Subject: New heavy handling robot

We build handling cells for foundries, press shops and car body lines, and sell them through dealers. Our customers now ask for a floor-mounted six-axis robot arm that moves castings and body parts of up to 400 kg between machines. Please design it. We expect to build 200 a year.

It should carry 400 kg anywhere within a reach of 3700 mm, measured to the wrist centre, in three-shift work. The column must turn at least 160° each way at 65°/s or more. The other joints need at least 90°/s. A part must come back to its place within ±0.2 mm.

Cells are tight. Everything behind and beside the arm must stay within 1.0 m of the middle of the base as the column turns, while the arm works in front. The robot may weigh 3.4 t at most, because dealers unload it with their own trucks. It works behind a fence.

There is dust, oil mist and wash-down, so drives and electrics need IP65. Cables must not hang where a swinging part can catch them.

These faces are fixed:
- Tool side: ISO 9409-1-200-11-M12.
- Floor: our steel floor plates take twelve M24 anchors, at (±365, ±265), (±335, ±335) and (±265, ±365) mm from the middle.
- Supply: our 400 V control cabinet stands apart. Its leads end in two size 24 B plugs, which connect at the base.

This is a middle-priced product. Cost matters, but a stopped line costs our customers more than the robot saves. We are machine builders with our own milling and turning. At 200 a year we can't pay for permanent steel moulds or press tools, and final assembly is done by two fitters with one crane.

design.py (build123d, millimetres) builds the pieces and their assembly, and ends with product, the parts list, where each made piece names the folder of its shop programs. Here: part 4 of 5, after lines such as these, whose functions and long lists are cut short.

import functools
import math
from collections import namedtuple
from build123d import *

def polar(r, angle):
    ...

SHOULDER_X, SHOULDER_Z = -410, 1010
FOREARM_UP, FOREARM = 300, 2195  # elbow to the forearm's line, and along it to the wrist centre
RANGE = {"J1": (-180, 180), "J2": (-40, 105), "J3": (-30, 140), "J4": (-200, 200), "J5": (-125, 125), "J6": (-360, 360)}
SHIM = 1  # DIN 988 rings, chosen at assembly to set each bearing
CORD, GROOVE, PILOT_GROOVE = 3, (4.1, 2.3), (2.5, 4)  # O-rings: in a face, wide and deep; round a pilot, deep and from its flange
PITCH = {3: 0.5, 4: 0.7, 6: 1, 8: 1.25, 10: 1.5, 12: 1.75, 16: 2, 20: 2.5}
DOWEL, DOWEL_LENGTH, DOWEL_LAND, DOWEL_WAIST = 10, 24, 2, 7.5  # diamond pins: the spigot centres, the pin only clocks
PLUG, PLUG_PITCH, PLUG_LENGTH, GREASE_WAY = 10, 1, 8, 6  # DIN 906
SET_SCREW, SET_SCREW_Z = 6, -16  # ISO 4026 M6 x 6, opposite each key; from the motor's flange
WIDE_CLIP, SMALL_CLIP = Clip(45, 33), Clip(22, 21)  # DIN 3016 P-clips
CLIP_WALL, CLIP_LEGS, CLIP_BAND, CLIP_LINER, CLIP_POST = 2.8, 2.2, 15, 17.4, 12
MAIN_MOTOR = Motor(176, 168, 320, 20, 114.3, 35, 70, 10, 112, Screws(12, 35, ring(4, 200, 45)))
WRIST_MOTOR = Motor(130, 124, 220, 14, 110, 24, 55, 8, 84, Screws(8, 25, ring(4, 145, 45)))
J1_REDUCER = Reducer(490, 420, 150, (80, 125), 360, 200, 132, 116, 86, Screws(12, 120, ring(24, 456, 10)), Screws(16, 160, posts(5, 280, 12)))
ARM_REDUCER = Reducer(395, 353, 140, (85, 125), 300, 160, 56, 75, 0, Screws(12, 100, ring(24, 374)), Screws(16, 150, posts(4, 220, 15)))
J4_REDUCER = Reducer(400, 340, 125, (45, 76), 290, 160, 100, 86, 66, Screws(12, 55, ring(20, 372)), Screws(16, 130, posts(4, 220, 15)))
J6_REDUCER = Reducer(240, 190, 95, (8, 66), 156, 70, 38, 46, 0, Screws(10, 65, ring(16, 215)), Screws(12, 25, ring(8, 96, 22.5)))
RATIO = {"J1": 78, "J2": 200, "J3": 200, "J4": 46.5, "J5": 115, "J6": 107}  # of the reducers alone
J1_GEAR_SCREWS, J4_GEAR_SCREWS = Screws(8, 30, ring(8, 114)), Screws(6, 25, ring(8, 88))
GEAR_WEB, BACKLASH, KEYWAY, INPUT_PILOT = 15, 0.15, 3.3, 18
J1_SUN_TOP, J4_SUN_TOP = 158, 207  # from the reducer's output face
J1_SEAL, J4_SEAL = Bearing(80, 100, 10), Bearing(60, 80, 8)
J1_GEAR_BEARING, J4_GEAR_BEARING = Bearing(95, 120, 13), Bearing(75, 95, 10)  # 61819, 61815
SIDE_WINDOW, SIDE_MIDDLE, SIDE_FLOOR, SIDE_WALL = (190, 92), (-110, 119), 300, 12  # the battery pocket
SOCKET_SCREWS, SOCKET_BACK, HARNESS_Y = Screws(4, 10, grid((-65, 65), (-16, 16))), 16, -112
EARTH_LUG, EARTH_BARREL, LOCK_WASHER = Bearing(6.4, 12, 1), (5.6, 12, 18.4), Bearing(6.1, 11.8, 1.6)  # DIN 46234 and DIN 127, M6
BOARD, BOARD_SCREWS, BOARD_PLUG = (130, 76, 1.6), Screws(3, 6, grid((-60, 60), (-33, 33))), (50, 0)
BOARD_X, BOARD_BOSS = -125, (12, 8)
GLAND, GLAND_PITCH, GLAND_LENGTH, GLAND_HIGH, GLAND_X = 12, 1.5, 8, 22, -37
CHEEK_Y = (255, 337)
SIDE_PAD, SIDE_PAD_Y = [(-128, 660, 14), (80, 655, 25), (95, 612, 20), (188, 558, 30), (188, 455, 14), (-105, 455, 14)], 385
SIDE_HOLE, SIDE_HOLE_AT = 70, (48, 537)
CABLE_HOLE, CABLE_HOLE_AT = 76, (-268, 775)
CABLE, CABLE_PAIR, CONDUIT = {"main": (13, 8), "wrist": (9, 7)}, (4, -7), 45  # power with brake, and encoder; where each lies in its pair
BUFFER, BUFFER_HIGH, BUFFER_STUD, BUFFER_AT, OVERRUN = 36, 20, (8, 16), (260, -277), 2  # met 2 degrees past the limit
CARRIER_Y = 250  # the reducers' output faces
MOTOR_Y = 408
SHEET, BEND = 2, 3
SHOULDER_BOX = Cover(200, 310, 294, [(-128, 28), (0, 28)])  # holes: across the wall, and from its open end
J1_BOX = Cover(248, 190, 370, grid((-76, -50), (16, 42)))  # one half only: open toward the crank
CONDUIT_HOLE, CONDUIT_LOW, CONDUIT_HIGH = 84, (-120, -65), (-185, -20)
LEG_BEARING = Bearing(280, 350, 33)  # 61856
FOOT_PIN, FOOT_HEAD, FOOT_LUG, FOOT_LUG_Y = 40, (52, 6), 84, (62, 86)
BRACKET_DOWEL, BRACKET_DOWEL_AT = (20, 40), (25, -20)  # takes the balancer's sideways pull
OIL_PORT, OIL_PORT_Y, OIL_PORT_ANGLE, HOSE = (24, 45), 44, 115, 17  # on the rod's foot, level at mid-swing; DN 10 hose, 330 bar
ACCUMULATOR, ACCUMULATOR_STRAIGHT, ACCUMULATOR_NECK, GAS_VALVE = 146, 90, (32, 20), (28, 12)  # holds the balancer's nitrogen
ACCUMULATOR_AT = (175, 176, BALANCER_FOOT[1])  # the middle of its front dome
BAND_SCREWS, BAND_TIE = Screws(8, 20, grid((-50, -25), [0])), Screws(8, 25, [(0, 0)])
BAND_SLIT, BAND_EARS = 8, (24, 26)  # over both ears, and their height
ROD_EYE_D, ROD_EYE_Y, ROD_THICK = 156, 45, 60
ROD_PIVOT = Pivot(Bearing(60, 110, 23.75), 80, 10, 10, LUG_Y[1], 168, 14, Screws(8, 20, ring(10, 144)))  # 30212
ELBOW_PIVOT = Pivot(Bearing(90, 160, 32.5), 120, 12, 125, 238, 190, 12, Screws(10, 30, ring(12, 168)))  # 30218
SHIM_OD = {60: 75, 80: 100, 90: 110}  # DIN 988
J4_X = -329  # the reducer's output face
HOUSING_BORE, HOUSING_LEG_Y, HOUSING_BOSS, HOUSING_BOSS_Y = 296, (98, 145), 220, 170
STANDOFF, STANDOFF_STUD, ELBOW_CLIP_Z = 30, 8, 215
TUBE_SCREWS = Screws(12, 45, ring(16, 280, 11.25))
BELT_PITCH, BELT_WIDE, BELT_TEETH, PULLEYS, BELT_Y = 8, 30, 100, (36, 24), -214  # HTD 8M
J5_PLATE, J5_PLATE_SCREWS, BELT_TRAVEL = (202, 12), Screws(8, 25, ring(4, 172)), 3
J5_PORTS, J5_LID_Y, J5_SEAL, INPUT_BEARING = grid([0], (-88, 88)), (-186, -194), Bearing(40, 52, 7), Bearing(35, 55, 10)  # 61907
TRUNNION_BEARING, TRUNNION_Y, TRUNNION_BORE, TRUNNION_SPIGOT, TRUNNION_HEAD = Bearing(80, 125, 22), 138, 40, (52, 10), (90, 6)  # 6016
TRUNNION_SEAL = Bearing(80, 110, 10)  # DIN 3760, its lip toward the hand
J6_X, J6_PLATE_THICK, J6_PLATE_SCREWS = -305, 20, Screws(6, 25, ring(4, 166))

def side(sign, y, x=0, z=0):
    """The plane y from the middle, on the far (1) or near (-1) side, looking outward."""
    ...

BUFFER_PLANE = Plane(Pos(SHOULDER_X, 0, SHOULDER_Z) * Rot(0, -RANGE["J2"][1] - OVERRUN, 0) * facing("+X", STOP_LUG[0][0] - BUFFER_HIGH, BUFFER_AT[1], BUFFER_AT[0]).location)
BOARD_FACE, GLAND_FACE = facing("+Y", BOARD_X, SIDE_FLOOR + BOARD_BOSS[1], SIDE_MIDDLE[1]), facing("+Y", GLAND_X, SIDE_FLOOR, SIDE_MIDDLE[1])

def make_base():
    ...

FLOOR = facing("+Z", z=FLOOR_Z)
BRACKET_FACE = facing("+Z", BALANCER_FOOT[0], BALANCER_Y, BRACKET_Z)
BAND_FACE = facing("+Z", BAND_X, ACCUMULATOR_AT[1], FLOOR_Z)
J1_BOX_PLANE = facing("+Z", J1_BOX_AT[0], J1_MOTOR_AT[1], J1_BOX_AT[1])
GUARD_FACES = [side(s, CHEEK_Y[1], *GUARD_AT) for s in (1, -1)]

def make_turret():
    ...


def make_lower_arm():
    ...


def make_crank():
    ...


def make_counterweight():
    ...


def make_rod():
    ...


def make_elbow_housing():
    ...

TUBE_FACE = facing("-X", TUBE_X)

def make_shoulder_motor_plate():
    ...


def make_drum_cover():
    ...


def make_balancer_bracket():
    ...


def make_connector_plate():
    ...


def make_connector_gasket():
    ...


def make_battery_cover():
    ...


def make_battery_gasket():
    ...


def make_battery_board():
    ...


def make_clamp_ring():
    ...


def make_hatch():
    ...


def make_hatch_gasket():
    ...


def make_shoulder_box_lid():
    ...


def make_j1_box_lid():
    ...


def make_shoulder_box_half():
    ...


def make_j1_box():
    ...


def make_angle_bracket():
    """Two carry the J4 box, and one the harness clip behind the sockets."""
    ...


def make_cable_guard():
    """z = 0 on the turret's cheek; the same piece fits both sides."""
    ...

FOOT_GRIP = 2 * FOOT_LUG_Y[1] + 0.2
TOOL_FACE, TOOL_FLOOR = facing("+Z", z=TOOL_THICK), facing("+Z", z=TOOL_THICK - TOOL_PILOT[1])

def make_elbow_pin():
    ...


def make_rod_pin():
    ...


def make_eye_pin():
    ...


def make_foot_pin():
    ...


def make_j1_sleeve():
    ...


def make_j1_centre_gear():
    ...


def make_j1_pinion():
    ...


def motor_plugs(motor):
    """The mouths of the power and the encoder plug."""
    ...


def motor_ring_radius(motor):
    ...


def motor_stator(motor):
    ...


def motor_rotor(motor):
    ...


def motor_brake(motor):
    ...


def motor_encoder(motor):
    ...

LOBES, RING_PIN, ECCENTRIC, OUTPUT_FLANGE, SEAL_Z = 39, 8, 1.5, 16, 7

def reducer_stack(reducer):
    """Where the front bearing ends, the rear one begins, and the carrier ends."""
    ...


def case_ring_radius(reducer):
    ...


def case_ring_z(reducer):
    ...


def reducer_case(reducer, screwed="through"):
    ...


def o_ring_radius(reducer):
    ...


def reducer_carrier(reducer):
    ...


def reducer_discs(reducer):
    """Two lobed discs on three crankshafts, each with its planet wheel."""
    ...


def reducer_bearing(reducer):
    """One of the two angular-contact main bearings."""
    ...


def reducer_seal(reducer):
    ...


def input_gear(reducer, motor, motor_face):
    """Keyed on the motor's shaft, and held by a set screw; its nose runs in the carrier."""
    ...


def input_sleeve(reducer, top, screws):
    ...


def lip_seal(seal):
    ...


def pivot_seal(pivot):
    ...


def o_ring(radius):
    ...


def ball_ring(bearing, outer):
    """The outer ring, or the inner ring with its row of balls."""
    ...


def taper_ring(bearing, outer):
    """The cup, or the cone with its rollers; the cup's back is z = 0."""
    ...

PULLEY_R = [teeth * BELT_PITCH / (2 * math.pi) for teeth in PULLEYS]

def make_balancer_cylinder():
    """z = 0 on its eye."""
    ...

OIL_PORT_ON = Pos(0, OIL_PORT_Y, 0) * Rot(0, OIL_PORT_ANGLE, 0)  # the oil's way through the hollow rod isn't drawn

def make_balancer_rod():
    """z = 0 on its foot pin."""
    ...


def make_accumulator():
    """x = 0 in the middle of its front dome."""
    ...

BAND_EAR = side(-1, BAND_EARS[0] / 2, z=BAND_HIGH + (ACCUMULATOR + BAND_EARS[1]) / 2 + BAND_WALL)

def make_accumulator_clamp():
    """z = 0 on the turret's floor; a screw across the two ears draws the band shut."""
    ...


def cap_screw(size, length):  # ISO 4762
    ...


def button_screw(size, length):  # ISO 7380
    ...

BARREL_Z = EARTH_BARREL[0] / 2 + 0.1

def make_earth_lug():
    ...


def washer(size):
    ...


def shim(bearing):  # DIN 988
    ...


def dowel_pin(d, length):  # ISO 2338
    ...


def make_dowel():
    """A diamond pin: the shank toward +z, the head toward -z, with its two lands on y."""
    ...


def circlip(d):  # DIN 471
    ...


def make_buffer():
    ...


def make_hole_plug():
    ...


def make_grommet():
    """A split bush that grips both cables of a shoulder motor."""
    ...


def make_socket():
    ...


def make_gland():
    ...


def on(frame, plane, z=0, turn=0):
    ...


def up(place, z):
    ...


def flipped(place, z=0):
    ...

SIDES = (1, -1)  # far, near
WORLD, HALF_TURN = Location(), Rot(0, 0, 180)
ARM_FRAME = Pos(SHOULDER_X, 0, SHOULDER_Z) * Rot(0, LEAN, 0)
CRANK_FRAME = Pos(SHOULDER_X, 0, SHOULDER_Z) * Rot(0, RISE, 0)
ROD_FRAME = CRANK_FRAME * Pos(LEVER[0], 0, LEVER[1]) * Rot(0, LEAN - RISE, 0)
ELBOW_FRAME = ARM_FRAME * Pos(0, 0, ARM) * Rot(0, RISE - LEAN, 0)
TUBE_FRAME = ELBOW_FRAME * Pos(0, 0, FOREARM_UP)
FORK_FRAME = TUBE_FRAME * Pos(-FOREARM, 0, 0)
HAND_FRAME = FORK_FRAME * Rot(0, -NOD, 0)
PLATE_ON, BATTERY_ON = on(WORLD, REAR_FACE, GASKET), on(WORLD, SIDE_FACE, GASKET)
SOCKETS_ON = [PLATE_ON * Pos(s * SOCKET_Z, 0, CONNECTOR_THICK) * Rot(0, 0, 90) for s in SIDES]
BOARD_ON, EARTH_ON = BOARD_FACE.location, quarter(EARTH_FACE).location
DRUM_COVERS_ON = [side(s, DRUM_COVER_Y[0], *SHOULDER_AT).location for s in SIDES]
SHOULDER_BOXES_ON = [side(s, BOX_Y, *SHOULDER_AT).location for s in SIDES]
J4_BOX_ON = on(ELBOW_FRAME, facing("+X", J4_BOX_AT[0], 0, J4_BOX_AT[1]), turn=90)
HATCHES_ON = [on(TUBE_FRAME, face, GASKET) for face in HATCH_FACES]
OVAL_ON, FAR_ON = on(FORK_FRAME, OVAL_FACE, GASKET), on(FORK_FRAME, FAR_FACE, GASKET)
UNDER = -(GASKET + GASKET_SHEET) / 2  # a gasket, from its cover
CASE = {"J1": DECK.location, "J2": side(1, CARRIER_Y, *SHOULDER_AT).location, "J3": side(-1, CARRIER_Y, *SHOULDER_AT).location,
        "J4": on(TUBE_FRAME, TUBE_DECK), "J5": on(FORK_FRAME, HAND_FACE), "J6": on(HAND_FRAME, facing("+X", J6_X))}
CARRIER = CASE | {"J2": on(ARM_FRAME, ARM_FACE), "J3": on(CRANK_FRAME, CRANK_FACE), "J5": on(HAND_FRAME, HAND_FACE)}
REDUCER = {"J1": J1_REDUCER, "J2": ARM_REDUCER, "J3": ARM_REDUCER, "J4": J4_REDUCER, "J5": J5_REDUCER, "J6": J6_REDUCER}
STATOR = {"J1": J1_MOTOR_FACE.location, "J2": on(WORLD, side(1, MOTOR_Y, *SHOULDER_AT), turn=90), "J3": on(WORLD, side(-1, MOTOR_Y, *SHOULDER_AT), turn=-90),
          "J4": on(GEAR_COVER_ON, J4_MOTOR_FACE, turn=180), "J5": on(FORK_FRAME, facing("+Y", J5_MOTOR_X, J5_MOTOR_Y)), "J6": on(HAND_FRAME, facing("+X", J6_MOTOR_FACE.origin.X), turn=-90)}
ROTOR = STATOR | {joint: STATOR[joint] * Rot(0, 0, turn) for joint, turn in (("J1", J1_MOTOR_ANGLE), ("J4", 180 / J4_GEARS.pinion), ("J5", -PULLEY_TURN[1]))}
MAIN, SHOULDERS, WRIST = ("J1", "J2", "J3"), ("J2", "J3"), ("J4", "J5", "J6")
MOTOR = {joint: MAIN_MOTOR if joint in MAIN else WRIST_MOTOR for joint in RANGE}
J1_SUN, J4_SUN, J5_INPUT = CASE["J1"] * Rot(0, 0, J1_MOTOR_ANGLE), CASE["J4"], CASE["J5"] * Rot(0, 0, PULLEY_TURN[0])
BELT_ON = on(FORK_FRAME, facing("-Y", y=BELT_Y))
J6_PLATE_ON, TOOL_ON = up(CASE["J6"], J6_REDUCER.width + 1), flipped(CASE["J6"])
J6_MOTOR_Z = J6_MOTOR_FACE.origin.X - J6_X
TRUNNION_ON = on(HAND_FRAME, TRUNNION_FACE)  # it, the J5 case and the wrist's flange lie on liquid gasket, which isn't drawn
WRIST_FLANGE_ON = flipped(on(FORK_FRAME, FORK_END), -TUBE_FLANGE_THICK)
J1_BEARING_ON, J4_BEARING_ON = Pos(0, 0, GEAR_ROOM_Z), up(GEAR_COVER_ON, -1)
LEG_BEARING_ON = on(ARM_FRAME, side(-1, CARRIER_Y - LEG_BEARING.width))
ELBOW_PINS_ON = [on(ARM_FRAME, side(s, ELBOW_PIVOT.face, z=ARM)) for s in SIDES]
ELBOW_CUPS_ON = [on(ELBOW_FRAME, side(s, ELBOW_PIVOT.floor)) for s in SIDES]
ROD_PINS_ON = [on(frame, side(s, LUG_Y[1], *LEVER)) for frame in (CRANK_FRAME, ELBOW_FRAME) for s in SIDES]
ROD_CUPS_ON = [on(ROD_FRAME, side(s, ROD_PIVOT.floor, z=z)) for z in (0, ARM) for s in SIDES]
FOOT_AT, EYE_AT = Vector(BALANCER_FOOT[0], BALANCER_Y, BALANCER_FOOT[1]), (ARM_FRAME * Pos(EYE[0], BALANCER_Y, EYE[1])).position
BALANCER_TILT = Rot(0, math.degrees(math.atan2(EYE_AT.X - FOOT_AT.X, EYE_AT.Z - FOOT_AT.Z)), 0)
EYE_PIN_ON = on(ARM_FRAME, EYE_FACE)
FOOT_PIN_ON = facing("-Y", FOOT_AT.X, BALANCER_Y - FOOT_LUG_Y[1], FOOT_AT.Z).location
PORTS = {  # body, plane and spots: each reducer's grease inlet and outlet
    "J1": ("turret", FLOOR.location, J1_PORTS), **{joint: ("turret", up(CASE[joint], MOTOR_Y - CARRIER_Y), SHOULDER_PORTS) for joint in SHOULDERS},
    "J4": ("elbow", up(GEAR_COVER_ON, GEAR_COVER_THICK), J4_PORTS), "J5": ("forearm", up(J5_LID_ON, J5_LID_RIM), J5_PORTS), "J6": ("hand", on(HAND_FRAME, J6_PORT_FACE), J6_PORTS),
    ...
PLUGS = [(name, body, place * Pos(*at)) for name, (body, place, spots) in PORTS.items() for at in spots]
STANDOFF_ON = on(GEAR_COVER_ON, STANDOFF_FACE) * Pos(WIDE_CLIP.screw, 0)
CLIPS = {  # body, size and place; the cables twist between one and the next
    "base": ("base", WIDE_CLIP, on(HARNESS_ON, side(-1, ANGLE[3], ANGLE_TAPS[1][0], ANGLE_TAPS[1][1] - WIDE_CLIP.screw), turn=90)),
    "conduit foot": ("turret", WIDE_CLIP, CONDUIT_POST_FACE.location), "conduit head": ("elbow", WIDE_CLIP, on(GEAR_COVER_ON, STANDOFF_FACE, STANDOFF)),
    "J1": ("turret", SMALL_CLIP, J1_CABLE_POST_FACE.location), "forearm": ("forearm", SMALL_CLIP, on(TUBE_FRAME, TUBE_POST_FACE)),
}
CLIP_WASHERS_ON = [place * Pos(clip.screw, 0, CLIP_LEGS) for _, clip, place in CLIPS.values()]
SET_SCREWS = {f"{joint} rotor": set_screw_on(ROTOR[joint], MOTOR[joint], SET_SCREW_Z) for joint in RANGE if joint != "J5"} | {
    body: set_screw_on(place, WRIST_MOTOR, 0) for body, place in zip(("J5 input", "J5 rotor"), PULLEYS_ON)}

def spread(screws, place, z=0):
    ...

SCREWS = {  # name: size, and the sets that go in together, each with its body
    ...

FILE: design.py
    "J6 plate screw": (J6_PLATE_SCREWS, [("hand", spread(J6_PLATE_SCREWS, flipped(J6_PLATE_ON, J6_PLATE_SCREWS.size + 1)))]),
    "J6 case screw": (J6_REDUCER.case_screws, [("hand", spread(J6_REDUCER.case_screws, flipped(CASE["J6"], J6_REDUCER.flange[0] + J6_REDUCER.case_screws.size + 1)))]),
    "Flange screw": (J6_REDUCER.out_screws, [("flange", spread(J6_REDUCER.out_screws, TOOL_ON, TOOL_FLOOR.origin.Z - J6_REDUCER.out_screws.size - 1))]),
}
BUTTON_HEADS = ("Box screw", "Drum cover screw", "Guard screw", "Eye pin screw", "Hatch screw")


def screws_of(name):
    """Each place, with the screw."""
    screws, sets = SCREWS[name]
    return [(place, (button_screw if name in BUTTON_HEADS else cap_screw)(screws.size, screws.length)) for _, places in sets for place in places]


def main_bearings(*joints):
    return [up(CASE[joint], z + 0.05) for joint in joints for z in (OUTPUT_FLANGE, reducer_stack(REDUCER[joint])[1])]


def case_ring_on(joint):
    return up(CASE[joint], case_ring_z(REDUCER[joint]))


def dowel_on(place, radius):
    return place * Pos(radius, 0)


DOWELS_ON = [*(dowel_on(CARRIER[joint], math.hypot(*REDUCER[joint].out_screws.spots[0])) for joint in RANGE), dowel_on(flipped(on(TUBE_FRAME, TUBE_FACE)), math.hypot(*TUBE_SCREWS.spots[0]))]
BRACKET_DOWEL_ON = BRACKET_FACE.location * Pos(*BRACKET_DOWEL_AT, -BRACKET_DOWEL[1] / 2)
SQUEEZED = GROOVE[1] - CORD / 2  # an O-ring's middle, from the face

# ---------------------------------------------------------------- cable ways
# Rows are (body, point, heading), in the body's frame.

FRAMES = {"base": WORLD, "turret": WORLD, "lower arm": ARM_FRAME, "elbow": ELBOW_FRAME, "forearm": FORK_FRAME, "hand": HAND_FRAME}
X, Y, Z = Vector(1, 0, 0), Vector(0, 1, 0), Vector(0, 0, 1)


def clipped(name, way, beyond=0):
    body, clip, place = CLIPS[name]
    return body, (FRAMES[body].inverse() * place * Pos(0, 0, clip.bore / 2 + CLIP_WALL)).position + way * beyond, way


BASE_RUN = [clipped("base", -X, -10), clipped("base", -X, 10), ("base", (75, 0, 75), -X), ("base", (0, 0, 150), Z), ("turret", (0, 0, 440), Z)]
CONDUIT_RUN = [clipped("conduit foot", -X, -14), clipped("conduit foot", -X, 14), ("turret", (-330, -55, 645), (-1, -0.1, 1.1)), ("turret", (-465, -60, 900), (-0.2, 0, 1)),
               ("lower arm", (*CONDUIT_LOW, 140), (-0.25, 0, 1)), ("lower arm", (CONDUIT_LOW[0] - 12, CONDUIT_LOW[1], 300), (-0.08, 0, 1)), ("lower arm", (*CONDUIT_HIGH, 740), Z),
               ("lower arm", (-165, -20, 890), (0.35, 0, 1)), ("elbow", (-45, -20, -10), (0.35, 0, 1)), clipped("conduit head", Z, -60), clipped("conduit head", Z, 12)]
FOREARM_RUN = [("elbow", (-70, 0, FOREARM_UP), -X), ("forearm", (FOREARM + J4_X - 50, 0, 0), -X), clipped("forearm", -X), ("forearm", (520, 10, 0), -X)]
OWN_RUN = {
    "J1": [("turret", (72, 8, 500), X), clipped("J1", X), ("turret", (246, -50, 468), -Y), ("turret", (246, -120, 545), Z), ("turret", (250, -116, 680), Z)],
    **{joint: [("turret", (-25, s * 75, 535), (-0.4, s * 0.8, 0.5)), ("turret", (-190, s * 215, 700), (-1, 0, 0.7)), ("turret", (CABLE_HOLE_AT[0], s * 290, CABLE_HOLE_AT[1]), s * Y), ("turret", (CABLE_HOLE_AT[0], s * 375, CABLE_HOLE_AT[1]), s * Y),
               ("turret", (-335, s * 444, 800), (-0.8, 0, 0.6)), ("turret", (-362, s * 444, 846), Z), ("turret", (-368, s * 500, 897), s * Y), ("turret", (SHOULDER_X, s * 640, 895), s * Y)] for joint, s in zip(SHOULDERS, SIDES)},
    "J4": [("elbow", (60, -10, 315), X)],
    "J5": [],
    "J6": [("forearm", (380, 60, 0), (-1, 0.4, 0)), ("forearm", (285, 135, 0), (-0.3, 1, 0)), ("forearm", (235, 178, 0), -X), ("forearm", (38, 186, 0), -X), ("forearm", (-3, 152, 0), -Y),
           ("hand", (0, 117, 0), -Y), ("hand", (38, 79, 0), X), ("hand", (78, 80, 42), Z), ("hand", (40, 80, 84), -X), ("hand", (2, 86, 50), -Z)],  # a slack loop takes the J5 turn
}
SLEEVE_SLOTS = {"J1": [(16, 0), (4, 0)], "J2": [(9, 13), (-2, 18)], "J3": [(9, -13), (-2, -18)], "J4": [(-5, 0), (-7, 11)], "J5": [(-16, 8), (-19, 0)], "J6": [(-16, -8), (-7, -11)]}  # side by side in the base
CONDUIT_SLOTS = {joint: [polar(11, 120 * k), polar(12, 120 * k + 60)] for k, joint in enumerate(WRIST)}
FOREARM_SLOTS = {"J5": [(0, 6), (-7, 0)], "J6": [(0, -6), (7, 0)]}
MOTOR_BODY = {"J1": "turret", "J2": "turret", "J3": "turret", "J4": "elbow", "J5": "forearm", "J6": "hand"}


def heading(place, way=Z):
    return (place * Pos(way)).position - place.position


def beside(rows, u=0, v=0):
    """A run in the product's frame, moved u and v across itself."""
    out, across, last = [], None, None
    for body, at, way in rows:
        way = heading(FRAMES[body], Vector(way).normalized())
        if across is None:
            across = Y.cross(way).normalized()
        elif last.cross(way).length > 1e-6:
            across = across.rotate(Axis((0, 0, 0), last.cross(way)), last.get_angle(way))
        out.append((body, (FRAMES[body] * Pos(at)).position + across * u + way.cross(across) * v, way))
        last = way
    return out


def grommet_on(joint, sign):
    """Turned to the way that its two cables lie."""
    middle, aside = (beside(OWN_RUN[joint], u)[2][1] for u in (0, 1))
    return Plane(side(sign, CHEEK_Y[1], *CABLE_HOLE_AT).origin, x_dir=aside - middle, z_dir=sign * Y).location


def cable(d, rows, finish="black rubber"):
    return {"d": d, "finish": finish, "through": [[body, [round(c, 1) for c in at], [round(c, 3) for c in way]] for body, at, way in rows]}


def socket_pin(socket, u, v):
    return "base", (SOCKETS_ON[socket] * Pos(u, v, -SOCKET_BACK)).position, -X


BATTERY_LEAD = [("base", (BOARD_ON * Pos(*BOARD_PLUG, BOARD[2] + 10)).position, Y), ("base", ((BOARD_X + BOARD_PLUG[0] + GLAND_X) / 2, SIDE_FLOOR + GLAND_HIGH + 19, SIDE_MIDDLE[1]), X),
                ("base", GLAND_FACE.offset(GLAND_HIGH).origin, -Y), ("base", GLAND_FACE.offset(-40).origin, -Y), ("base", (90, 120, 100), X), ("base", (420, 50, 70), X), ("base", socket_pin(1, -44, 0)[1], X)]
HOSE_ON = up(Pos(FOOT_AT) * BALANCER_TILT * OIL_PORT_ON, OIL_PORT[1])
OIL_HOSE = [("piston", HOSE_ON.position, heading(HOSE_ON)), ("turret", Vector(ACCUMULATOR_AT) - X * (ACCUMULATOR / 2 + ACCUMULATOR_NECK[1]), X)]
EARTH_LEAD = [socket_pin(0, -46, 0), ("base", (EARTH_ON * Pos(EARTH_BARREL[2], 0, BARREL_Z)).position, Y)]


def motor_cable(joint, k):
    """k = 0: power and brake, from the upper socket; k = 1: encoder and thermistor, from the lower one."""
    number, run = list(RANGE).index(joint), beside(BASE_RUN, *SLEEVE_SLOTS[joint][k])
    if joint in WRIST:
        run += beside(CONDUIT_RUN, *CONDUIT_SLOTS[joint][k]) + (beside(FOREARM_RUN, *FOREARM_SLOTS[joint][k]) if joint != "J4" else []) + beside(OWN_RUN[joint], 0, CABLE_PAIR[k])
    else:
        run += beside(OWN_RUN[joint], CABLE_PAIR[k])
    plug = (MOTOR_BODY[joint], (STATOR[joint] * Pos(motor_plugs(MOTOR[joint])[k])).position, -heading(STATOR[joint], X))
    return cable(CABLE["main" if joint in MAIN else "wrist"][k], [socket_pin(k, 22 * (number % 3 - 1), 16 * (number // 3) - 8), *run, plug], "light grey rubber" if joint in SHOULDERS else "black rubber")


# ---------------------------------------------------------------- order of assembly

def copies(name, *numbers):
    return [f"{name}-{n}" for n in numbers or [1]]


def rounded(vector, digits=4):
    return [round(c, digits) for c in vector]


def put(names, place=None, travel=0, way=Z):
    """They come in along the place's z axis, or its way."""
    names = [names] if isinstance(names, str) else names
    names = [name if name[0] == "@" or name.rpartition("-")[2].isdigit() else name + "-1" for name in names]
    return {"put": names} if place is None else {"put": names, "from": rounded(heading(place, Vector(way).normalized())), "travel": travel}


def led(names, *moves):
    """They come in by several straight moves, listed from their place outward."""
    return {"put": put(names)["put"], "path": [rounded(move, 2) for move in moves]}


def screw_sets(name):
    sets, first = [], 1
    for body, places in SCREWS[name][1]:
        sets.append((body, places, copies(name, *range(first, first + len(places)))))
        first += len(places)
    return sets


def screw_in(name, number=1):
    _, places, names = screw_sets(name)[number - 1]
    return put(names, places[0], SCREWS[name][0].length + 2)


def plug_in(port):
    return put([f"Grease plug-{n}" for n, (name, _, _) in enumerate(PLUGS, 1) if name == port], PORTS[port][1], 12)


def set_screw(body):
    return f"Set screw-{list(SET_SCREWS).index(body) + 1}"


def lock(body):
    return put(set_screw(body), SET_SCREWS[body], 36)


def clip_parts(name):
    n, (_, clip, _) = list(CLIPS).index(name) + 1, CLIPS[name]
    same = [key for key in CLIPS if CLIPS[key][1] == clip]
    return [f"{'Wide' if clip == WIDE_CLIP else 'Small'} clip-{same.index(name) + 1}", f"Lock washer-{n + 1}"]


def clip_on(name):
    return [*(put(part, CLIPS[name][2], 15) for part in clip_parts(name)), screw_in("Clip screw", list(CLIPS).index(name) + 1)]


def bench(name, *steps_):
    return {"group": name, "steps": list(steps_)}


def motor_part(joint, part):
    wrist = ("J4", "J6") if part == "O-ring" else WRIST  # the J5 motor stands in a dry room
    return f"Main motor {part}-{MAIN.index(joint) + 1}" if joint in MAIN else f"Wrist motor {part}-{wrist.index(joint) + 1}"


def reducer_part(joint, part):
    return f"Shoulder reducer {part}-{SHOULDERS.index(joint) + 1}" if joint in SHOULDERS else f"{joint} reducer {part}-1"


def case_parts(joint):
    bearings = copies("Shoulder reducer bearing", *((1, 2) if joint == "J2" else (3, 4))) if joint in SHOULDERS else copies(f"{joint} reducer bearing", 1, 2)
    return [reducer_part(joint, "case"), reducer_part(joint, "seal"), *bearings]


def carrier_parts(joint):
    return [reducer_part(joint, "carrier"), reducer_part(joint, "discs")]


def stator_parts(joint):
    return [motor_part(joint, part) for part in ("stator", "brake", "encoder")]


def dowel(joint):
    return f"Dowel-{list(RANGE).index(joint) + 1}"


ON_SHAFT = {"J1": "J1 pinion-1", "J2": reducer_part("J2", "input"), "J3": reducer_part("J3", "input"), "J4": "J4 pinion-1", "J5": "Small pulley-1", "J6": "J6 reducer input-1"}


def motor_bench(joint):
    more = [put(motor_part(joint, "O-ring"), STATOR[joint], 90, -Z), put(ON_SHAFT[joint], STATOR[joint], 80, -Z), lock(f"{joint} rotor")] if joint != "J5" else []
    return bench(f"{joint} motor", put([*stator_parts(joint), motor_part(joint, "rotor")]), *more)


def reducer_bench(joint):
    whole = [*case_parts(joint), *carrier_parts(joint), *([reducer_part(joint, "input")] if joint in ("J1", "J4", "J5") else [])]
    return bench(f"{joint} reducer", put(whole), put(reducer_part(joint, "O-ring"), CARRIER[joint], 20, -Z), put(dowel(joint), CARRIER[joint], 20, -Z), put(reducer_part(joint, "case O-ring"), CASE[joint], 60))


def rings(name, number=1):
    return [f"{name} outer ring-{number}", f"{name} inner ring-{number}"]


def shoulder_steps(joint, n):
    place = CASE[joint]
    halves = copies("Shoulder box half", 2 * n - 1, 2 * n)
    return [
        reducer_bench(joint), put(f"@{joint} reducer", place, 180), screw_in("Shoulder carrier screw", n), put(f"Shoulder motor plate-{n}", place, 40), put(f"Clamp ring-{n}", place, 10), screw_in("Shoulder case screw", n), plug_in(joint),
        motor_bench(joint), put(f"@{joint} motor", place, 150), screw_in("Main motor screw", n + 1),
        put(f"Drum cover-{n}", place, 350), screw_in("Drum cover screw", n),
        bench(f"{joint} box", put(halves[0]), put(halves[1], place, 20, -X), put(f"Shoulder box lid-{n}", place, 10)), put(f"@{joint} box", place, 300), screw_in("Box screw", 2 * n), screw_in("Box screw", 2 * n + 1)]


def pivot_bearings(name, places):
    return [step for n, place in enumerate(places, 1) for step in (put(rings(f"{name} bearing", n), place, 60), put(f"{name} seal-{n}", place, 20))]


def pin_steps(name, n, place, travel):
    return [bench(f"{name} pin {n}", put(f"{name} pin-{n}"), put(f"{name} shim-{n}", place, 40, -Z)), put(f"@{name} pin {n}", place, travel), screw_in(f"{name} pin screw", n)]


def order():
    base = [
        put("Base"), put("J1 sleeve", WORLD, 50), reducer_bench("J1"), put("@J1 reducer", WORLD, 260), screw_in("J1 carrier screw"),
        put("J1 centre gear", WORLD, 90), screw_in("J1 gear screw"), put(rings("J1 gear bearing"), WORLD, 50),
        put("Turret", WORLD, 240), screw_in("J1 case screw"), put("J1 seal", WORLD, 20), plug_in("J1"), *clip_on("conduit foot"), *clip_on("J1"), put("Buffer", BUFFER_PLANE.location, 20),
        motor_bench("J1"), put("@J1 motor", WORLD, 420), screw_in("Main motor screw"),
        put("Bracket dowel", WORLD, 30), put("Balancer bracket", WORLD, 900), screw_in("Bracket screw"), put(["Balancer cylinder", "Balancer rod"], WORLD, 900), led("Foot pin", Y * -190, Z * 800), led("Foot circlip", Y * 12, Z * 800),
        put("Accumulator clamp", WORLD, 400), screw_in("Accumulator screw"), put("Accumulator", WORLD, 260, X), screw_in("Band screw")]
    rod_pins = [pin_steps("Rod", n, place, 90) for n, place in enumerate(ROD_PINS_ON, 1)]
    wrist_sides = {s: [n for n, at in enumerate(spread(TUBE_SCREWS, WRIST_FLANGE_ON), 1) if s * at.position.Y > 0] for s in SIDES}
    arm = [
        bench("rod", put("Rod"), *pivot_bearings("Rod", ROD_CUPS_ON)), bench("crank", put("Crank"), put("@rod", ROD_FRAME, 200), *rod_pins[0], *rod_pins[1]),
        bench("lower arm", put("Lower arm"), led("@crank", Y * 52, heading(ARM_FRAME, Vector(500, 0, -100))), put(rings("Leg bearing"), LEG_BEARING_ON, 40), plug_in("arm")),
        put("@lower arm", ARM_FRAME, 900), put("Eye pin", EYE_PIN_ON, 145), screw_in("Eye pin screw"), *shoulder_steps("J2", 1), *shoulder_steps("J3", 2),
        bench("J1 box", put("J1 box"), put("J1 box lid", WORLD, 10)), put("@J1 box", WORLD, 160, X), screw_in("Box screw")]
    elbow = [
        bench("elbow", put("Elbow housing"), *pivot_bearings("Elbow", ELBOW_CUPS_ON)), put("@elbow", ELBOW_FRAME, 400),
        *[step for n, place in enumerate(ELBOW_PINS_ON, 1) for step in pin_steps("Elbow", n, place, 140)],
        *rod_pins[2], *rod_pins[3], put("Counterweight", CRANK_FRAME, 100, X), screw_in("Counterweight screw"),
        reducer_bench("J4"), put("@J4 reducer", CASE["J4"], 150, -Z), screw_in("J4 case screw"),
        bench("tube", put("Forearm tube"), put("J4 sleeve", CASE["J4"], 120), *clip_on("forearm")), put("@tube", CASE["J4"], 300, -Z), led(screw_sets("J4 carrier screw")[0][2], heading(ELBOW_FRAME, X * 290), heading(ELBOW_FRAME, Z * 400)),
        put("J4 centre gear", CASE["J4"], 70), screw_in("J4 gear screw"), put(rings("J4 gear bearing"), CASE["J4"], 30), led("Gear cover", heading(ELBOW_FRAME, X * 35), heading(ELBOW_FRAME, Z * 400)),
        screw_in("Gear cover screw"), put("J4 seal", CASE["J4"], 20), plug_in("J4"), put("Standoff", STANDOFF_ON, 12), *clip_on("conduit head"),
        put(copies("Angle bracket", 1, 2), CASE["J4"], 50), screw_in("Angle screw"),
        motor_bench("J4"), put("@J4 motor", CASE["J4"], 250), screw_in("Wrist motor screw"),
        bench("J4 box", put("J4 box near half"), put("J4 box far half", WORLD, 20, Y), put("J4 box lid", J4_BOX_ON, 10)), put("@J4 box", J4_BOX_ON, 200), screw_in("Box screw", 6), screw_in("Box screw", 7)]
    wrist = [
        bench("J6 drive", put("J6 motor plate"), motor_bench("J6"), put("@J6 motor", CASE["J6"], 100), screw_in("Wrist motor screw", 3)),
        bench("J5 drive", put("J5 motor plate"), motor_bench("J5"), put("@J5 motor", STATOR["J5"], 60), screw_in("Wrist motor screw", 2)),
        bench("wrist", put("Wrist fork"), put("Hand housing", FORK_FRAME, 320, -X), reducer_bench("J5"), put("@J5 reducer", CASE["J5"], 140), screw_in("J5 carrier screw"),
              put("J5 lid", CASE["J5"], 70), screw_in("J5 case screw"), put("J5 seal", CASE["J5"], 60), put(rings("J5 input bearing"), CASE["J5"], 55), plug_in("J5"),
              put("Trunnion seal", TRUNNION_ON, 60), bench("trunnion", put("Trunnion"), put("Trunnion shim", TRUNNION_ON, 50, -Z), put(rings("Trunnion bearing"), TRUNNION_ON, 50, -Z)), put("@trunnion", TRUNNION_ON, 75), screw_in("Trunnion screw"),
              put("@J6 drive", CASE["J6"], 300, -Z), screw_in("J6 plate screw"), reducer_bench("J6"), put("@J6 reducer", CASE["J6"], 80, -Z), screw_in("J6 case screw"), put("Tool flange", TOOL_ON, 20), screw_in("Flange screw"),
              put("@J5 drive", BELT_ON, 260), put(copies("Washer", 1, 2, 3, 4), BELT_ON, 40), screw_in("J5 plate screw"), put(["Large pulley", "Small pulley"], BELT_ON, 40), lock("J5 input"), lock("J5 rotor"),
              {"put": ["Belt-1"], "in_place": "wound"}),  # an endless belt, slipped on with the motor slid forward
        put("Dowel-7", FORK_FRAME, 20, -X), put("@wrist", FORK_FRAME, 40, -X),
        *[led(copies(name, *wrist_sides[s]), heading(FORK_FRAME, X * -48), Y * s * 300) for name in ("Wrist washer", "Wrist screw") for s in SIDES]]
    covers = [
        put("Oval gasket", OVAL_ON, 40), put("Oval cover", OVAL_ON, 40), screw_in("Oval cover screw"), put("Far gasket", FAR_ON, 20), put("Far cover", FAR_ON, 20), screw_in("Far cover screw"),
        put(copies("Hatch gasket", 1, 2), HATCHES_ON[0], 20), put(copies("Hatch", 1, 2), HATCHES_ON[0], 20), screw_in("Hatch screw"),
        put("Earth lug", EARTH_ON, 50), put("Lock washer", EARTH_ON, 50), screw_in("Earth screw"),
        bench("sockets", put("Connector plate"), put(["Power socket", "Signal socket"], PLATE_ON, 30), screw_in("Socket screw"), put("Angle bracket-3", PLATE_ON, 30, -Z), screw_in("Angle screw", 2), *clip_on("base")),
        put("Connector gasket", PLATE_ON, 20), put("@sockets", PLATE_ON, 260), screw_in("Connector plate screw"),
        put("Gland", BOARD_ON, 80), put("Battery board", BOARD_ON, 70), screw_in("Board screw"), put("Battery gasket", BATTERY_ON, 20), put("Battery cover", BATTERY_ON, 20), screw_in("Battery cover screw"),
        *[put(f"{name}-{n}", WORLD, 30, s * Y) for name in ("Hole plug", "Grommet") for n, s in enumerate(SIDES, 1)],         *[step for n, face in enumerate(GUARD_FACES, 1) for step in (put(f"Cable guard-{n}", face.location, 160), screw_in("Guard screw", n))], *map(plug_in, ("J6", "base", "J2 drum", "J3 drum", "hand"))]
    return base + arm + elbow + wrist + covers


# ---------------------------------------------------------------- pieces

WHITE, IRON, LIGHT_ALLOY, ALLOY_STEEL = "#ededee paint", "ductile iron", "aluminium A356", "alloy steel 42CrMo4"
MADE = {
    (IRON, WHITE): ["Base", "Turret", "Lower arm", "Crank", "Rod", "Elbow housing", "Forearm tube", "Hand housing", "Balancer bracket"],
    ("cast steel", WHITE): ["Counterweight"],
    (LIGHT_ALLOY, WHITE): ["Wrist fork", "Shoulder motor plate", "Drum cover", "Gear cover", "Oval cover", "Far cover"],
    ("steel DC01", WHITE): ["Shoulder box half", "Shoulder box lid", "J1 box", "J1 box lid", "J4 box near half", "J4 box far half", "J4 box lid"],
    ("mild steel S235", WHITE): ["Connector plate", "Battery cover", "Angle bracket", "Cable guard"],
    ("aluminium 5052-H32", WHITE): ["Hatch"],
    ("aluminium 6061-T6", "aluminium"): ["J5 lid", "J5 motor plate", "J6 motor plate"],
    (ALLOY_STEEL, WHITE): ["Elbow pin", "Rod pin"],
    (ALLOY_STEEL, "blackened steel"): ["Tool flange", "Eye pin", "Foot pin"],
    (ALLOY_STEEL, "steel"): ["J1 centre gear", "J4 centre gear", "J1 pinion", "J4 pinion"],  # the flanks are hobbed and hardened, not ground
    ("steel C45", "steel"): ["J1 sleeve", "J4 sleeve", "Trunnion"],
    ("rubber NBR", "black rubber"): ["Connector gasket", "Battery gasket", "Hatch gasket", "Oval gasket", "Far gasket"],
    ("FR4", "green plastic"): ["Battery board"],
    ("steel C45", "blackened steel"): ["Clamp ring"],
}


def bought(name, grams, finish="steel", material="steel", **more):
    return {"bought": name, "grams": grams, "finish": finish, "material": material, **more}


def thread(male, d, at, z0, z1, fine=0):
    return {"male": male, "d": d, "pitch": fine or PITCH[d], "from": [*rounded(at, 3), z0], "to": [*rounded(at, 3), z1]}


def cross_thread(outside, motor, z=0):
    return [{"male": False, "d": SET_SCREW, "pitch": PITCH[SET_SCREW], "from": [round(-outside / 2, 1), 0, z], "to": [1 - motor.shaft / 2, 0, z]}]


def o_ring_piece(radius):
    return {"bought": f"ORING {2 * radius - CORD:g}x{CORD}"}


def motor_pieces(size, name, grams):
    parts = zip(("stator", "rotor", "brake", "encoder"), grams, ("black paint", "steel", "black paint", "black plastic"))
    return {f"{size} motor {part}": bought(name, g, finish) for part, g, finish in parts}


def reducer_pieces(prefix, joint, name, grams, **threads):
    parts = zip(("case", "carrier", "discs", "bearing", "seal", "input"), grams, (WHITE if joint == "J6" else "dark grey paint", "blackened steel" if joint == "J6" else "steel", "steel", "steel", "black rubber", "steel"))
    pieces = {f"{prefix} reducer {part}": bought(name, g, finish, "rubber NBR" if part == "seal" else "steel", **({"threads": threads[part]} if part in threads else {})) for part, g, finish in parts}
    return pieces | {f"{prefix} reducer O-ring": o_ring_piece(o_ring_radius(REDUCER[joint])), f"{prefix} reducer case O-ring": o_ring_piece(case_ring_radius(REDUCER[joint]))}


def gear_threads(screws, top):
    return [thread(False, screws.size, at, top, top - screws.length + GEAR_WEB - 4) for at in screws.spots]


def bearing_pieces(name, kind, grams):
    return {f"{name} {part} ring": bought(kind, g) for part, g in zip(("outer", "inner"), grams)}


def seal_piece(seal, grams):
    return bought(f"rotary shaft seal {seal.bore} x {seal.od} x {seal.width}, NBR", grams, "black rubber", "rubber NBR")


def pieces():
    made = {name: {"folder": name.lower().replace(" ", "_"), "material": material, "finish": finish} for (material, finish), names in MADE.items() for name in names}
    screws = {name: {"bought": f"{'ISO7380' if name in BUTTON_HEADS else 'ISO4762'} M{s.size}x{s.length}", "finish": "blackened steel" if name == "Flange screw" else "zinc steel"} for name, (s, _) in SCREWS.items()}
    return made | screws | {
        **motor_pieces("Main", "AC servo motor 400 V 7.5 kW, 48 N m rated, 125 N m peak, 3500 rpm top speed, 24 V brake 80 N m, absolute encoder, shaft seal, IP67, PTC thermal protector", (19000, 8000, 4400, 600)),
        **motor_pieces("Wrist", "AC servo motor 400 V 3 kW, 14.3 N m rated, 43 N m peak, 3500 rpm top speed, 24 V brake 25 N m, absolute encoder, shaft seal, IP67, PTC thermal protector", (7200, 2700, 1800, 300)),
        **{f"{size} motor O-ring": o_ring_piece(motor_ring_radius(motor)) for size, motor in (("Main", MAIN_MOTOR), ("Wrist", WRIST_MOTOR))},
        **reducer_pieces("J1", "J1", "hollow cycloidal reducer 78:1, 8800 N m rated, 22000 N m peak", (44000, 58000, 30000, 3000, 250, 8000),
                         case=[thread(False, 12, at, *J1_REDUCER.flange[::-1]) for at in J1_REDUCER.case_screws.spots], input=gear_threads(J1_GEAR_SCREWS, J1_SUN_TOP)),
        **reducer_pieces("Shoulder", "J2", "cycloidal reducer 200:1, 7000 N m rated, 17500 N m peak", (27000, 40000, 24000, 2400, 200, 1200),
                         input=cross_thread(ARM_REDUCER.input, MAIN_MOTOR, MOTOR_Y - CARRIER_Y + SET_SCREW_Z)),
        **reducer_pieces("J4", "J4", "hollow cycloidal reducer 46.5:1, 2600 N m rated, 6500 N m peak", (21000, 31000, 15000, 2100, 200, 6000), input=gear_threads(J4_GEAR_SCREWS, J4_SUN_TOP)),
        **reducer_pieces("J5", "J5", "cycloidal reducer 115:1, 1900 N m rated, 4750 N m peak", (5000, 7500, 3800, 850, 100, 550)),
        **reducer_pieces("J6", "J6", "cycloidal reducer 107:1, 1600 N m rated, 4000 N m peak", (10000, 7000, 3000, 800, 90, 350),
                         carrier=[thread(False, 12, at, 0, 20) for at in J6_REDUCER.out_screws.spots], input=cross_thread(J6_REDUCER.input, WRIST_MOTOR, J6_MOTOR_Z + SET_SCREW_Z)),
        **bearing_pieces("J1 gear bearing", "ball bearing 61819", (140, 160)), **bearing_pieces("J4 gear bearing", "ball bearing 61815", (70, 80)),
        **bearing_pieces("Leg bearing", "ball bearing 61856-2RS", (2900, 3400)), **bearing_pieces("J5 input bearing", "ball bearing 61907-2RS", (38, 42)),
        **bearing_pieces("Trunnion bearing", "ball bearing 6016-2RS", (400, 450)),
        **bearing_pieces("Elbow bearing", "taper roller bearing 30218", (825, 1750)), **bearing_pieces("Rod bearing", "taper roller bearing 30212", (290, 590)),
        "J1 seal": seal_piece(J1_SEAL, 40), "J4 seal": seal_piece(J4_SEAL, 25), "J5 seal": seal_piece(J5_SEAL, 10), "Elbow seal": seal_piece(pivot_seal(ELBOW_PIVOT), 130), "Rod seal": seal_piece(pivot_seal(ROD_PIVOT), 60), "Trunnion seal": seal_piece(TRUNNION_SEAL, 60),
        "Belt": bought(f"timing belt HTD 8M, {BELT_PITCH * BELT_TEETH} long, {BELT_WIDE} wide", 115, "black rubber", "rubber CR", flexible=True),
        **{f"{name} pulley": bought(f"timing pulley HTD 8M, {teeth} teeth, bore 24 with keyway and set screw", grams, threads=cross_thread(2 * r - 8, WRIST_MOTOR)) for name, teeth, r, grams in zip(("Large", "Small"), PULLEYS, PULLEY_R, (1500, 600))},
        **{f"{name} shim": bought(f"shim ring {bearing.bore} x {SHIM_OD[bearing.bore]} x {SHIM}, steel, DIN 988", grams) for name, bearing, grams in (("Elbow", ELBOW_PIVOT.bearing, 25), ("Rod", ROD_PIVOT.bearing, 12), ("Trunnion", TRUNNION_BEARING, 22))},
        **{f"Balancer {part}": bought("hydro-pneumatic balancer cylinder, bore 80, stroke 178, pulls 45 to 65 kN, bushed eyes", g, "black paint") for part, g in (("cylinder", 17000), ("rod", 6100))},  # charged after fitting
        "Accumulator": bought("diaphragm accumulator 2.5 L, 250 bar, nitrogen at 118 bar", 7000, "black paint"),
        "Accumulator clamp": bought(f"accumulator clamp {ACCUMULATOR} with foot, steel", 470, "zinc steel",
                                    threads=[{"male": False, "d": BAND_TIE.size, "pitch": PITCH[BAND_TIE.size], "from": [0, BAND_SLIT / 2, BAND_EAR.origin.Z], "to": [0, BAND_EARS[0] / 2, BAND_EAR.origin.Z]}]),
        "Dowel": bought(f"diamond locating pin {DOWEL} x {DOWEL_LENGTH}, hardened and ground, plain shank", 12), "Bracket dowel": {"bought": "ISO2338 {}x{}".format(*BRACKET_DOWEL)},
        "Set screw": {"bought": f"ISO4026 M{SET_SCREW}x{SET_SCREW}"}, "Washer": {"bought": f"ISO7089 M{J5_PLATE_SCREWS.size}"}, "Wrist washer": {"bought": f"ISO7089 M{TUBE_SCREWS.size}", "finish": "zinc steel"}, "Gland": {"bought": f"GLAND M{GLAND}"},
        "Foot circlip": bought("shaft circlip DIN 471 40 x 1.75", 6, "blackened steel", "spring steel", flexible=True),
        "Grease plug": bought("taper screw plug DIN906 M10x1, steel, hexagon socket 5", 4, "zinc steel", threads=[thread(True, PLUG, (0, 0), 0, -PLUG_LENGTH, PLUG_PITCH)]),
        "Buffer": bought("rubber stop buffer 36 x 20, M8 stud", 45, "light grey rubber", "rubber NR", threads=[thread(True, BUFFER_STUD[0], (0, 0), 0, -BUFFER_STUD[1])]),
        "Hole plug": bought("rubber hole plug 70", 25, "black rubber", "rubber EPDM"), "Grommet": bought("split rubber cable bush 76, for cables of 13 and 8", 50, "dark grey rubber", "rubber EPDM"),
        "Power socket": bought("heavy-duty panel socket 24 B, keyed: 12 motor poles 690 V 40 A, 12 of 16 A, 12 brake poles 10 A, earth", 420, "grey paint", "aluminium"),
        "Signal socket": bought("heavy-duty panel socket 24 B, keyed: 72 poles 50 V 4 A", 380, "grey paint", "aluminium"),
        "Earth lug": bought("crimp ring terminal M6, 4-6 mm2", 2, "tin", "copper, tinned"), "Lock washer": bought("spring lock washer M6, DIN 127 B", 1, "zinc steel", "spring steel"),
        "Standoff": bought(f"male-female hexagon standoff M6 x {STANDOFF} + {STANDOFF_STUD}, steel", 19, "zinc steel", threads=[thread(True, 6, (0, 0), 0, -STANDOFF_STUD), thread(False, 6, (0, 0), STANDOFF, STANDOFF - 12)]),
        **{f"{name} clip": bought(f"rubber-lined pipe clip DIN 3016, {clip.bore} x {CLIP_BAND}, M6", grams, "zinc steel") for name, clip, grams in (("Wide", WIDE_CLIP, 28), ("Small", SMALL_CLIP, 16))},
    }


def bodies():
    members = {
        "base": [*carrier_parts("J1"), "J1 reducer O-ring-1", dowel("J1")],
        "turret": ["Turret-1", *[name for joint in MAIN for name in (*case_parts(joint), *stator_parts(joint), motor_part(joint, "O-ring"))], "J1 seal-1", "J1 gear bearing outer ring-1", "J1 box-1", "J1 box lid-1",
                   *[name for piece in ("Shoulder motor plate", "Clamp ring", "Drum cover", "Shoulder box lid", "Hole plug", "Grommet", "Cable guard") for name in copies(piece, 1, 2)], *copies("Shoulder box half", 1, 2, 3, 4),
                   "Buffer-1", "Balancer bracket-1", "Bracket dowel-1", "Foot pin-1", "Foot circlip-1", "Accumulator-1", "Accumulator clamp-1"],
        "lower arm": ["Lower arm-1", *carrier_parts("J2"), reducer_part("J2", "O-ring"), dowel("J2"), "Leg bearing outer ring-1", "Eye pin-1", *copies("Elbow pin", 1, 2), *copies("Elbow shim", 1, 2), *copies("Elbow bearing inner ring", 1, 2)],
        "crank": ["Crank-1", "Counterweight-1", *carrier_parts("J3"), reducer_part("J3", "O-ring"), dowel("J3"), "Leg bearing inner ring-1", *copies("Rod pin", 1, 2), *copies("Rod shim", 1, 2), *copies("Rod bearing inner ring", 1, 2)],
        "rod": ["Rod-1", *copies("Rod bearing outer ring", 1, 2, 3, 4), *copies("Rod seal", 1, 2, 3, 4)],
        "piston": ["Balancer rod-1"], "cylinder": ["Balancer cylinder-1"],
        "elbow": ["Elbow housing-1", *case_parts("J4"), *stator_parts("J4"), motor_part("J4", "O-ring"), *copies("Elbow bearing outer ring", 1, 2), *copies("Elbow seal", 1, 2), *copies("Rod pin", 3, 4), *copies("Rod shim", 3, 4), *copies("Rod bearing inner ring", 3, 4),
                  "Gear cover-1", "J4 seal-1", "J4 gear bearing outer ring-1", "Standoff-1", *copies("Angle bracket", 1, 2), "J4 box near half-1", "J4 box far half-1", "J4 box lid-1"],
        "forearm": ["Forearm tube-1", *carrier_parts("J4"), "J4 reducer O-ring-1", dowel("J4"), "J4 sleeve-1", *copies("Hatch", 1, 2), *copies("Hatch gasket", 1, 2), "Dowel-7", "Wrist fork-1", *copies("Wrist washer", *range(1, len(TUBE_SCREWS.spots) + 1)), *case_parts("J5"), *stator_parts("J5"),
                    "J5 motor plate-1", *copies("Washer", 1, 2, 3, 4), "J5 lid-1", "J5 seal-1", "J5 input bearing outer ring-1", "Trunnion seal-1", "Trunnion bearing outer ring-1", "Belt-1", "Oval gasket-1", "Oval cover-1", "Far gasket-1", "Far cover-1"],
        "hand": ["Hand housing-1", *carrier_parts("J5"), "J5 reducer O-ring-1", dowel("J5"), "Trunnion-1", "Trunnion shim-1", "Trunnion bearing inner ring-1", *case_parts("J6"), *stator_parts("J6"), "Wrist motor O-ring-2", "J6 motor plate-1"],
        "flange": ["Tool flange-1", *carrier_parts("J6"), "J6 reducer O-ring-1", dowel("J6")],
        **{f"{joint} sun": [f"{joint} reducer input-1", f"{joint} centre gear-1", f"{joint} gear bearing inner ring-1"] for joint in ("J1", "J4")},
        "J5 input": ["J5 reducer input-1", "Large pulley-1", "J5 input bearing inner ring-1"],
        **{f"{joint} rotor": [motor_part(joint, "rotor"), ON_SHAFT[joint]] for joint in RANGE},
    }
    for name in SCREWS:
        for body, _, names in screw_sets(name):
            members[body] += names
    for n, (_, body, _) in enumerate(PLUGS, 1):
        members[body].append(f"Grease plug-{n}")
    for name, (body, _, _) in CLIPS.items():
        members[body] += clip_parts(name)
    for body in SET_SCREWS:
        members[body].append(set_screw(body))
    for joint, body in MOTOR_BODY.items():
        members[body].append(reducer_part(joint, "case O-ring"))
    return members


def joins():
    bearing_seats = [("J1 gear bearing", 1, "Turret-1", "J1 centre gear-1"), ("J4 gear bearing", 1, "Gear cover-1", "J4 centre gear-1"), ("Leg bearing", 1, "Lower arm-1", "Crank-1"),
                     ("J5 input bearing", 1, "J5 lid-1", "J5 reducer input-1")]
    pressed = [
        *[pair for name, n, *seats in bearing_seats for pair in zip(rings(name, n), seats)],  # the ball bearings go in with retaining compound too
        *[(name, "Elbow housing-1") for name in copies("Elbow bearing outer ring", 1, 2)], *[(name, "Rod-1") for name in copies("Rod bearing outer ring", 1, 2, 3, 4)], ("Trunnion bearing inner ring-1", "Trunnion-1"),
        ("J1 sleeve-1", "Base-1"), ("J4 sleeve-1", "Forearm tube-1"), ("J1 seal-1", "Turret-1"), ("J4 seal-1", "Gear cover-1"), ("J5 seal-1", "J5 lid-1"), ("Trunnion seal-1", "Wrist fork-1"), *[(name, "Elbow housing-1") for name in copies("Elbow seal", 1, 2)],
        *[(name, "Rod-1") for name in copies("Rod seal", 1, 2, 3, 4)], *[(name, "Turret-1") for piece in ("Hole plug", "Grommet") for name in copies(piece, 1, 2)],
        ("Bracket dowel-1", "Turret-1")]  # m6 in H7, drawn at the nominal size
    bonded = [*[(dowel(joint), reducer_part(joint, "carrier")) for joint in RANGE], ("Dowel-7", "Forearm tube-1")]  # pushed in by hand with retaining compound, their lands turned along the bolt circle
    boxes = [(*copies("Shoulder box half", 2 * n - 1, 2 * n), f"Shoulder box lid-{n}") for n in (1, 2)] + [("J4 box near half-1", "J4 box far half-1", "J4 box lid-1")]
    welded = [("J1 box-1", "J1 box lid-1"), *[pair for a, b, lid in boxes for pair in ((a, b), (a, lid), (b, lid))]]
    return [[*pair, "press"] for pair in pressed] + [[*pair, "glue"] for pair in bonded] + [[*pair, "weld"] for pair in welded] + [["Foot circlip-1", "Foot pin-1", "snap"], ["Accumulator clamp-1", "Accumulator-1", "clamp"]]


def hinge(name, fixed, moves, place, way=Z, pose=None):
    joint = {"name": name, "type": "hinge", "on": fixed, "moves": moves, "at": rounded(place.position, 3), "axis": rounded(heading(place, way), 6)}
    return joint if pose is None else joint | {"range": [limit - pose for limit in RANGE[name]]}


def loop(between, at):
    return {"between": between, "at": rounded(at, 3), "axis": [0, 1, 0]}


def reduced(follows, joint):
    return {"follows": follows, "drive": joint, "ratio": -RATIO[joint], "between": [reducer_part(joint, "input"), reducer_part(joint, "discs")], "unit": True}


def geared(joint, gears):
    return {"follows": f"{joint} rotor", "drive": f"{joint} sun", "ratio": -gears.wheel / gears.pinion, "between": [f"{joint} pinion-1", f"{joint} centre gear-1"]}


# Rated and peak N m (the motor's through the gearing at 80%, or the reducer's if less), and degrees a second.
# Within ELBOW_SWING, weight and payload ask at most 15600 of J2, of which the balancer takes 8500, and 12700 of J3.
DRIVES = {"J1": (8200, 21400, 77), "J2": (7000, 17500, 100), "J3": (7000, 17500, 100), "J4": (1800, 5400, 114), "J5": (1900, 4750, 104), "J6": (1200, 3650, 168)}

if __name__ == "__main__":
    angle, hatch, hatch_gasket, elbow_pin, rod_pin, diamond_pin = make_angle_bracket(), make_hatch(), make_hatch_gasket(), make_elbow_pin(), make_rod_pin(), make_dowel()
    motor_plate, clamp_ring, drum_cover, box_side, box_end, guard = make_shoulder_motor_plate(), make_clamp_ring(), make_drum_cover(), make_shoulder_box_half(), make_shoulder_box_lid(), make_cable_guard()
    assembly = Compound(children=[
        WORLD * make_base(),  # Base-1
        up(PLATE_ON, UNDER) * make_connector_gasket(),  # Connector gasket-1
        PLATE_ON * make_connector_plate(),  # Connector plate-1
        SOCKETS_ON[0] * make_socket(),  # Power socket-1
        SOCKETS_ON[1] * make_socket(),  # Signal socket-1
        EARTH_ON * make_earth_lug(),  # Earth lug-1
        *[place * washer(LOCK_WASHER) for place in (up(EARTH_ON, EARTH_LUG.width), *CLIP_WASHERS_ON)],  # Lock washer

        up(BATTERY_ON, UNDER) * make_battery_gasket(),  # Battery gasket-1
        BATTERY_ON * make_battery_cover(),  # Battery cover-1
        GLAND_FACE.location * make_gland(),  # Gland-1
        BOARD_ON * make_battery_board(),  # Battery board-1

        CASE["J1"] * make_j1_sleeve(),  # J1 sleeve-1
        CASE["J1"] * reducer_case(J1_REDUCER, "tapped"),  # J1 reducer case-1
        CARRIER["J1"] * reducer_carrier(J1_REDUCER),  # J1 reducer carrier-1
        CARRIER["J1"] * reducer_discs(J1_REDUCER),  # J1 reducer discs-1
        *[place * reducer_bearing(J1_REDUCER) for place in main_bearings("J1")],  # J1 reducer bearing
        up(CASE["J1"], SEAL_Z) * reducer_seal(J1_REDUCER),  # J1 reducer seal-1
        J1_SUN * input_sleeve(J1_REDUCER, J1_SUN_TOP, J1_GEAR_SCREWS),  # J1 reducer input-1
        up(CARRIER["J1"], SQUEEZED) * o_ring(o_ring_radius(J1_REDUCER)),  # J1 reducer O-ring-1
        case_ring_on("J1") * o_ring(case_ring_radius(J1_REDUCER)),  # J1 reducer case O-ring-1
        up(J1_SUN, J1_SUN_TOP) * make_j1_centre_gear(),  # J1 centre gear-1
        J1_BEARING_ON * ball_ring(J1_GEAR_BEARING, True),  # J1 gear bearing outer ring-1
        J1_BEARING_ON * ball_ring(J1_GEAR_BEARING, False),  # J1 gear bearing inner ring-1
        ROTOR["J1"] * make_j1_pinion(),  # J1 pinion-1
        flipped(FLOOR.location) * lip_seal(J1_SEAL),  # J1 seal-1

        WORLD * make_turret(),  # Turret-1
        J1_BOX_PLANE.location * make_j1_box(),  # J1 box-1
        on(WORLD, J1_BOX_PLANE, J1_BOX.deep - SHEET) * make_j1_box_lid(),  # J1 box lid-1
        BUFFER_PLANE.location * make_buffer(),  # Buffer-1
        *[side(s, SIDE_PAD_Y, *SIDE_HOLE_AT).location * make_hole_plug() for s in SIDES],  # Hole plug
        *[grommet_on(joint, s) * make_grommet() for joint, s in zip(SHOULDERS, SIDES)],  # Grommet
        *[face.location * guard for face in GUARD_FACES],  # Cable guard
        *[STATOR[joint] * motor_stator(MAIN_MOTOR) for joint in MAIN],  # Main motor stator
        *[ROTOR[joint] * motor_rotor(MAIN_MOTOR) for joint in MAIN],  # Main motor rotor
        *[STATOR[joint] * motor_brake(MAIN_MOTOR) for joint in MAIN],  # Main motor brake
        *[STATOR[joint] * motor_encoder(MAIN_MOTOR) for joint in MAIN],  # Main motor encoder
        *[up(STATOR[joint], SQUEEZED) * o_ring(motor_ring_radius(MAIN_MOTOR)) for joint in MAIN],  # Main motor O-ring

        *[CASE[joint] * reducer_case(ARM_REDUCER) for joint in SHOULDERS],  # Shoulder reducer case
        *[CARRIER[joint] * reducer_carrier(ARM_REDUCER) for joint in SHOULDERS],  # Shoulder reducer carrier
        *[CARRIER[joint] * reducer_discs(ARM_REDUCER) for joint in SHOULDERS],  # Shoulder reducer discs
        *[place * reducer_bearing(ARM_REDUCER) for place in main_bearings(*SHOULDERS)],  # Shoulder reducer bearing
        *[up(CASE[joint], SEAL_Z) * reducer_seal(ARM_REDUCER) for joint in SHOULDERS],  # Shoulder reducer seal
        *[up(ROTOR[joint], CARRIER_Y - MOTOR_Y) * input_gear(ARM_REDUCER, MAIN_MOTOR, MOTOR_Y - CARRIER_Y) for joint in SHOULDERS],  # Shoulder reducer input
        *[up(CARRIER[joint], SQUEEZED) * o_ring(o_ring_radius(ARM_REDUCER)) for joint in SHOULDERS],  # Shoulder reducer O-ring
        *[case_ring_on(joint) * o_ring(case_ring_radius(ARM_REDUCER)) for joint in SHOULDERS],  # Shoulder reducer case O-ring
        *[up(CASE[joint], ARM_REDUCER.flange[1]) * motor_plate for joint in SHOULDERS],  # Shoulder motor plate
        *[up(CASE[joint], MOTOR_Y - CARRIER_Y) * clamp_ring for joint in SHOULDERS],  # Clamp ring
        *[place * drum_cover for place in DRUM_COVERS_ON],  # Drum cover
        *[place * turn * box_side for place in SHOULDER_BOXES_ON for turn in (WORLD, HALF_TURN)],  # Shoulder box half
        *[up(place, SHOULDER_BOX.deep - SHEET) * box_end for place in SHOULDER_BOXES_ON],  # Shoulder box lid

        BRACKET_FACE.location * make_balancer_bracket(),  # Balancer bracket-1
        BRACKET_DOWEL_ON * dowel_pin(*BRACKET_DOWEL),  # Bracket dowel-1
        Pos(EYE_AT) * BALANCER_TILT * make_balancer_cylinder(),  # Balancer cylinder-1
        Pos(FOOT_AT) * BALANCER_TILT * make_balancer_rod(),  # Balancer rod-1
        FOOT_PIN_ON * make_foot_pin(),  # Foot pin-1
        flipped(FOOT_PIN_ON, -FOOT_GRIP) * circlip(FOOT_PIN),  # Foot circlip-1
        EYE_PIN_ON * make_eye_pin(),  # Eye pin-1
        Pos(ACCUMULATOR_AT) * make_accumulator(),  # Accumulator-1
        BAND_FACE.location * make_accumulator_clamp(),  # Accumulator clamp-1

        ARM_FRAME * make_lower_arm(),  # Lower arm-1
        LEG_BEARING_ON * ball_ring(LEG_BEARING, True),  # Leg bearing outer ring-1
        LEG_BEARING_ON * ball_ring(LEG_BEARING, False),  # Leg bearing inner ring-1
        CRANK_FRAME * make_crank(),  # Crank-1
        CRANK_FRAME * make_counterweight(),  # Counterweight-1
        ROD_FRAME * make_rod(),  # Rod-1
        *[place * rod_pin for place in ROD_PINS_ON],  # Rod pin
        *[up(place, ROD_PIVOT.bearing.width) * shim(ROD_PIVOT.bearing) for place in ROD_CUPS_ON],  # Rod shim
        *[place * taper_ring(ROD_PIVOT.bearing, True) for place in ROD_CUPS_ON],  # Rod bearing outer ring
        *[place * taper_ring(ROD_PIVOT.bearing, False) for place in ROD_CUPS_ON],  # Rod bearing inner ring
        *[flipped(place, ROD_EYE_Y - ROD_PIVOT.floor) * lip_seal(pivot_seal(ROD_PIVOT)) for place in ROD_CUPS_ON],  # Rod seal
        *[place * elbow_pin for place in ELBOW_PINS_ON],  # Elbow pin
        *[up(place, ELBOW_PIVOT.bearing.width) * shim(ELBOW_PIVOT.bearing) for place in ELBOW_CUPS_ON],  # Elbow shim
        *[place * taper_ring(ELBOW_PIVOT.bearing, True) for place in ELBOW_CUPS_ON],  # Elbow bearing outer ring
        *[place * taper_ring(ELBOW_PIVOT.bearing, False) for place in ELBOW_CUPS_ON],  # Elbow bearing inner ring
        *[flipped(place, HOUSING_BOSS_Y - ELBOW_PIVOT.floor) * lip_seal(pivot_seal(ELBOW_PIVOT)) for place in ELBOW_CUPS_ON],  # Elbow seal

        ELBOW_FRAME * make_elbow_housing(),  # Elbow housing-1
        CASE["J4"] * reducer_case(J4_REDUCER),  # J4 reducer case-1
        CARRIER["J4"] * reducer_carrier(J4_REDUCER),  # J4 reducer carrier-1
        CARRIER["J4"] * reducer_discs(J4_REDUCER),  # J4 reducer discs-1
        *[place * reducer_bearing(J4_REDUCER) for place in main_bearings("J4")],  # J4 reducer bearing
        up(CASE["J4"], SEAL_Z) * reducer_seal(J4_REDUCER),  # J4 reducer seal-1
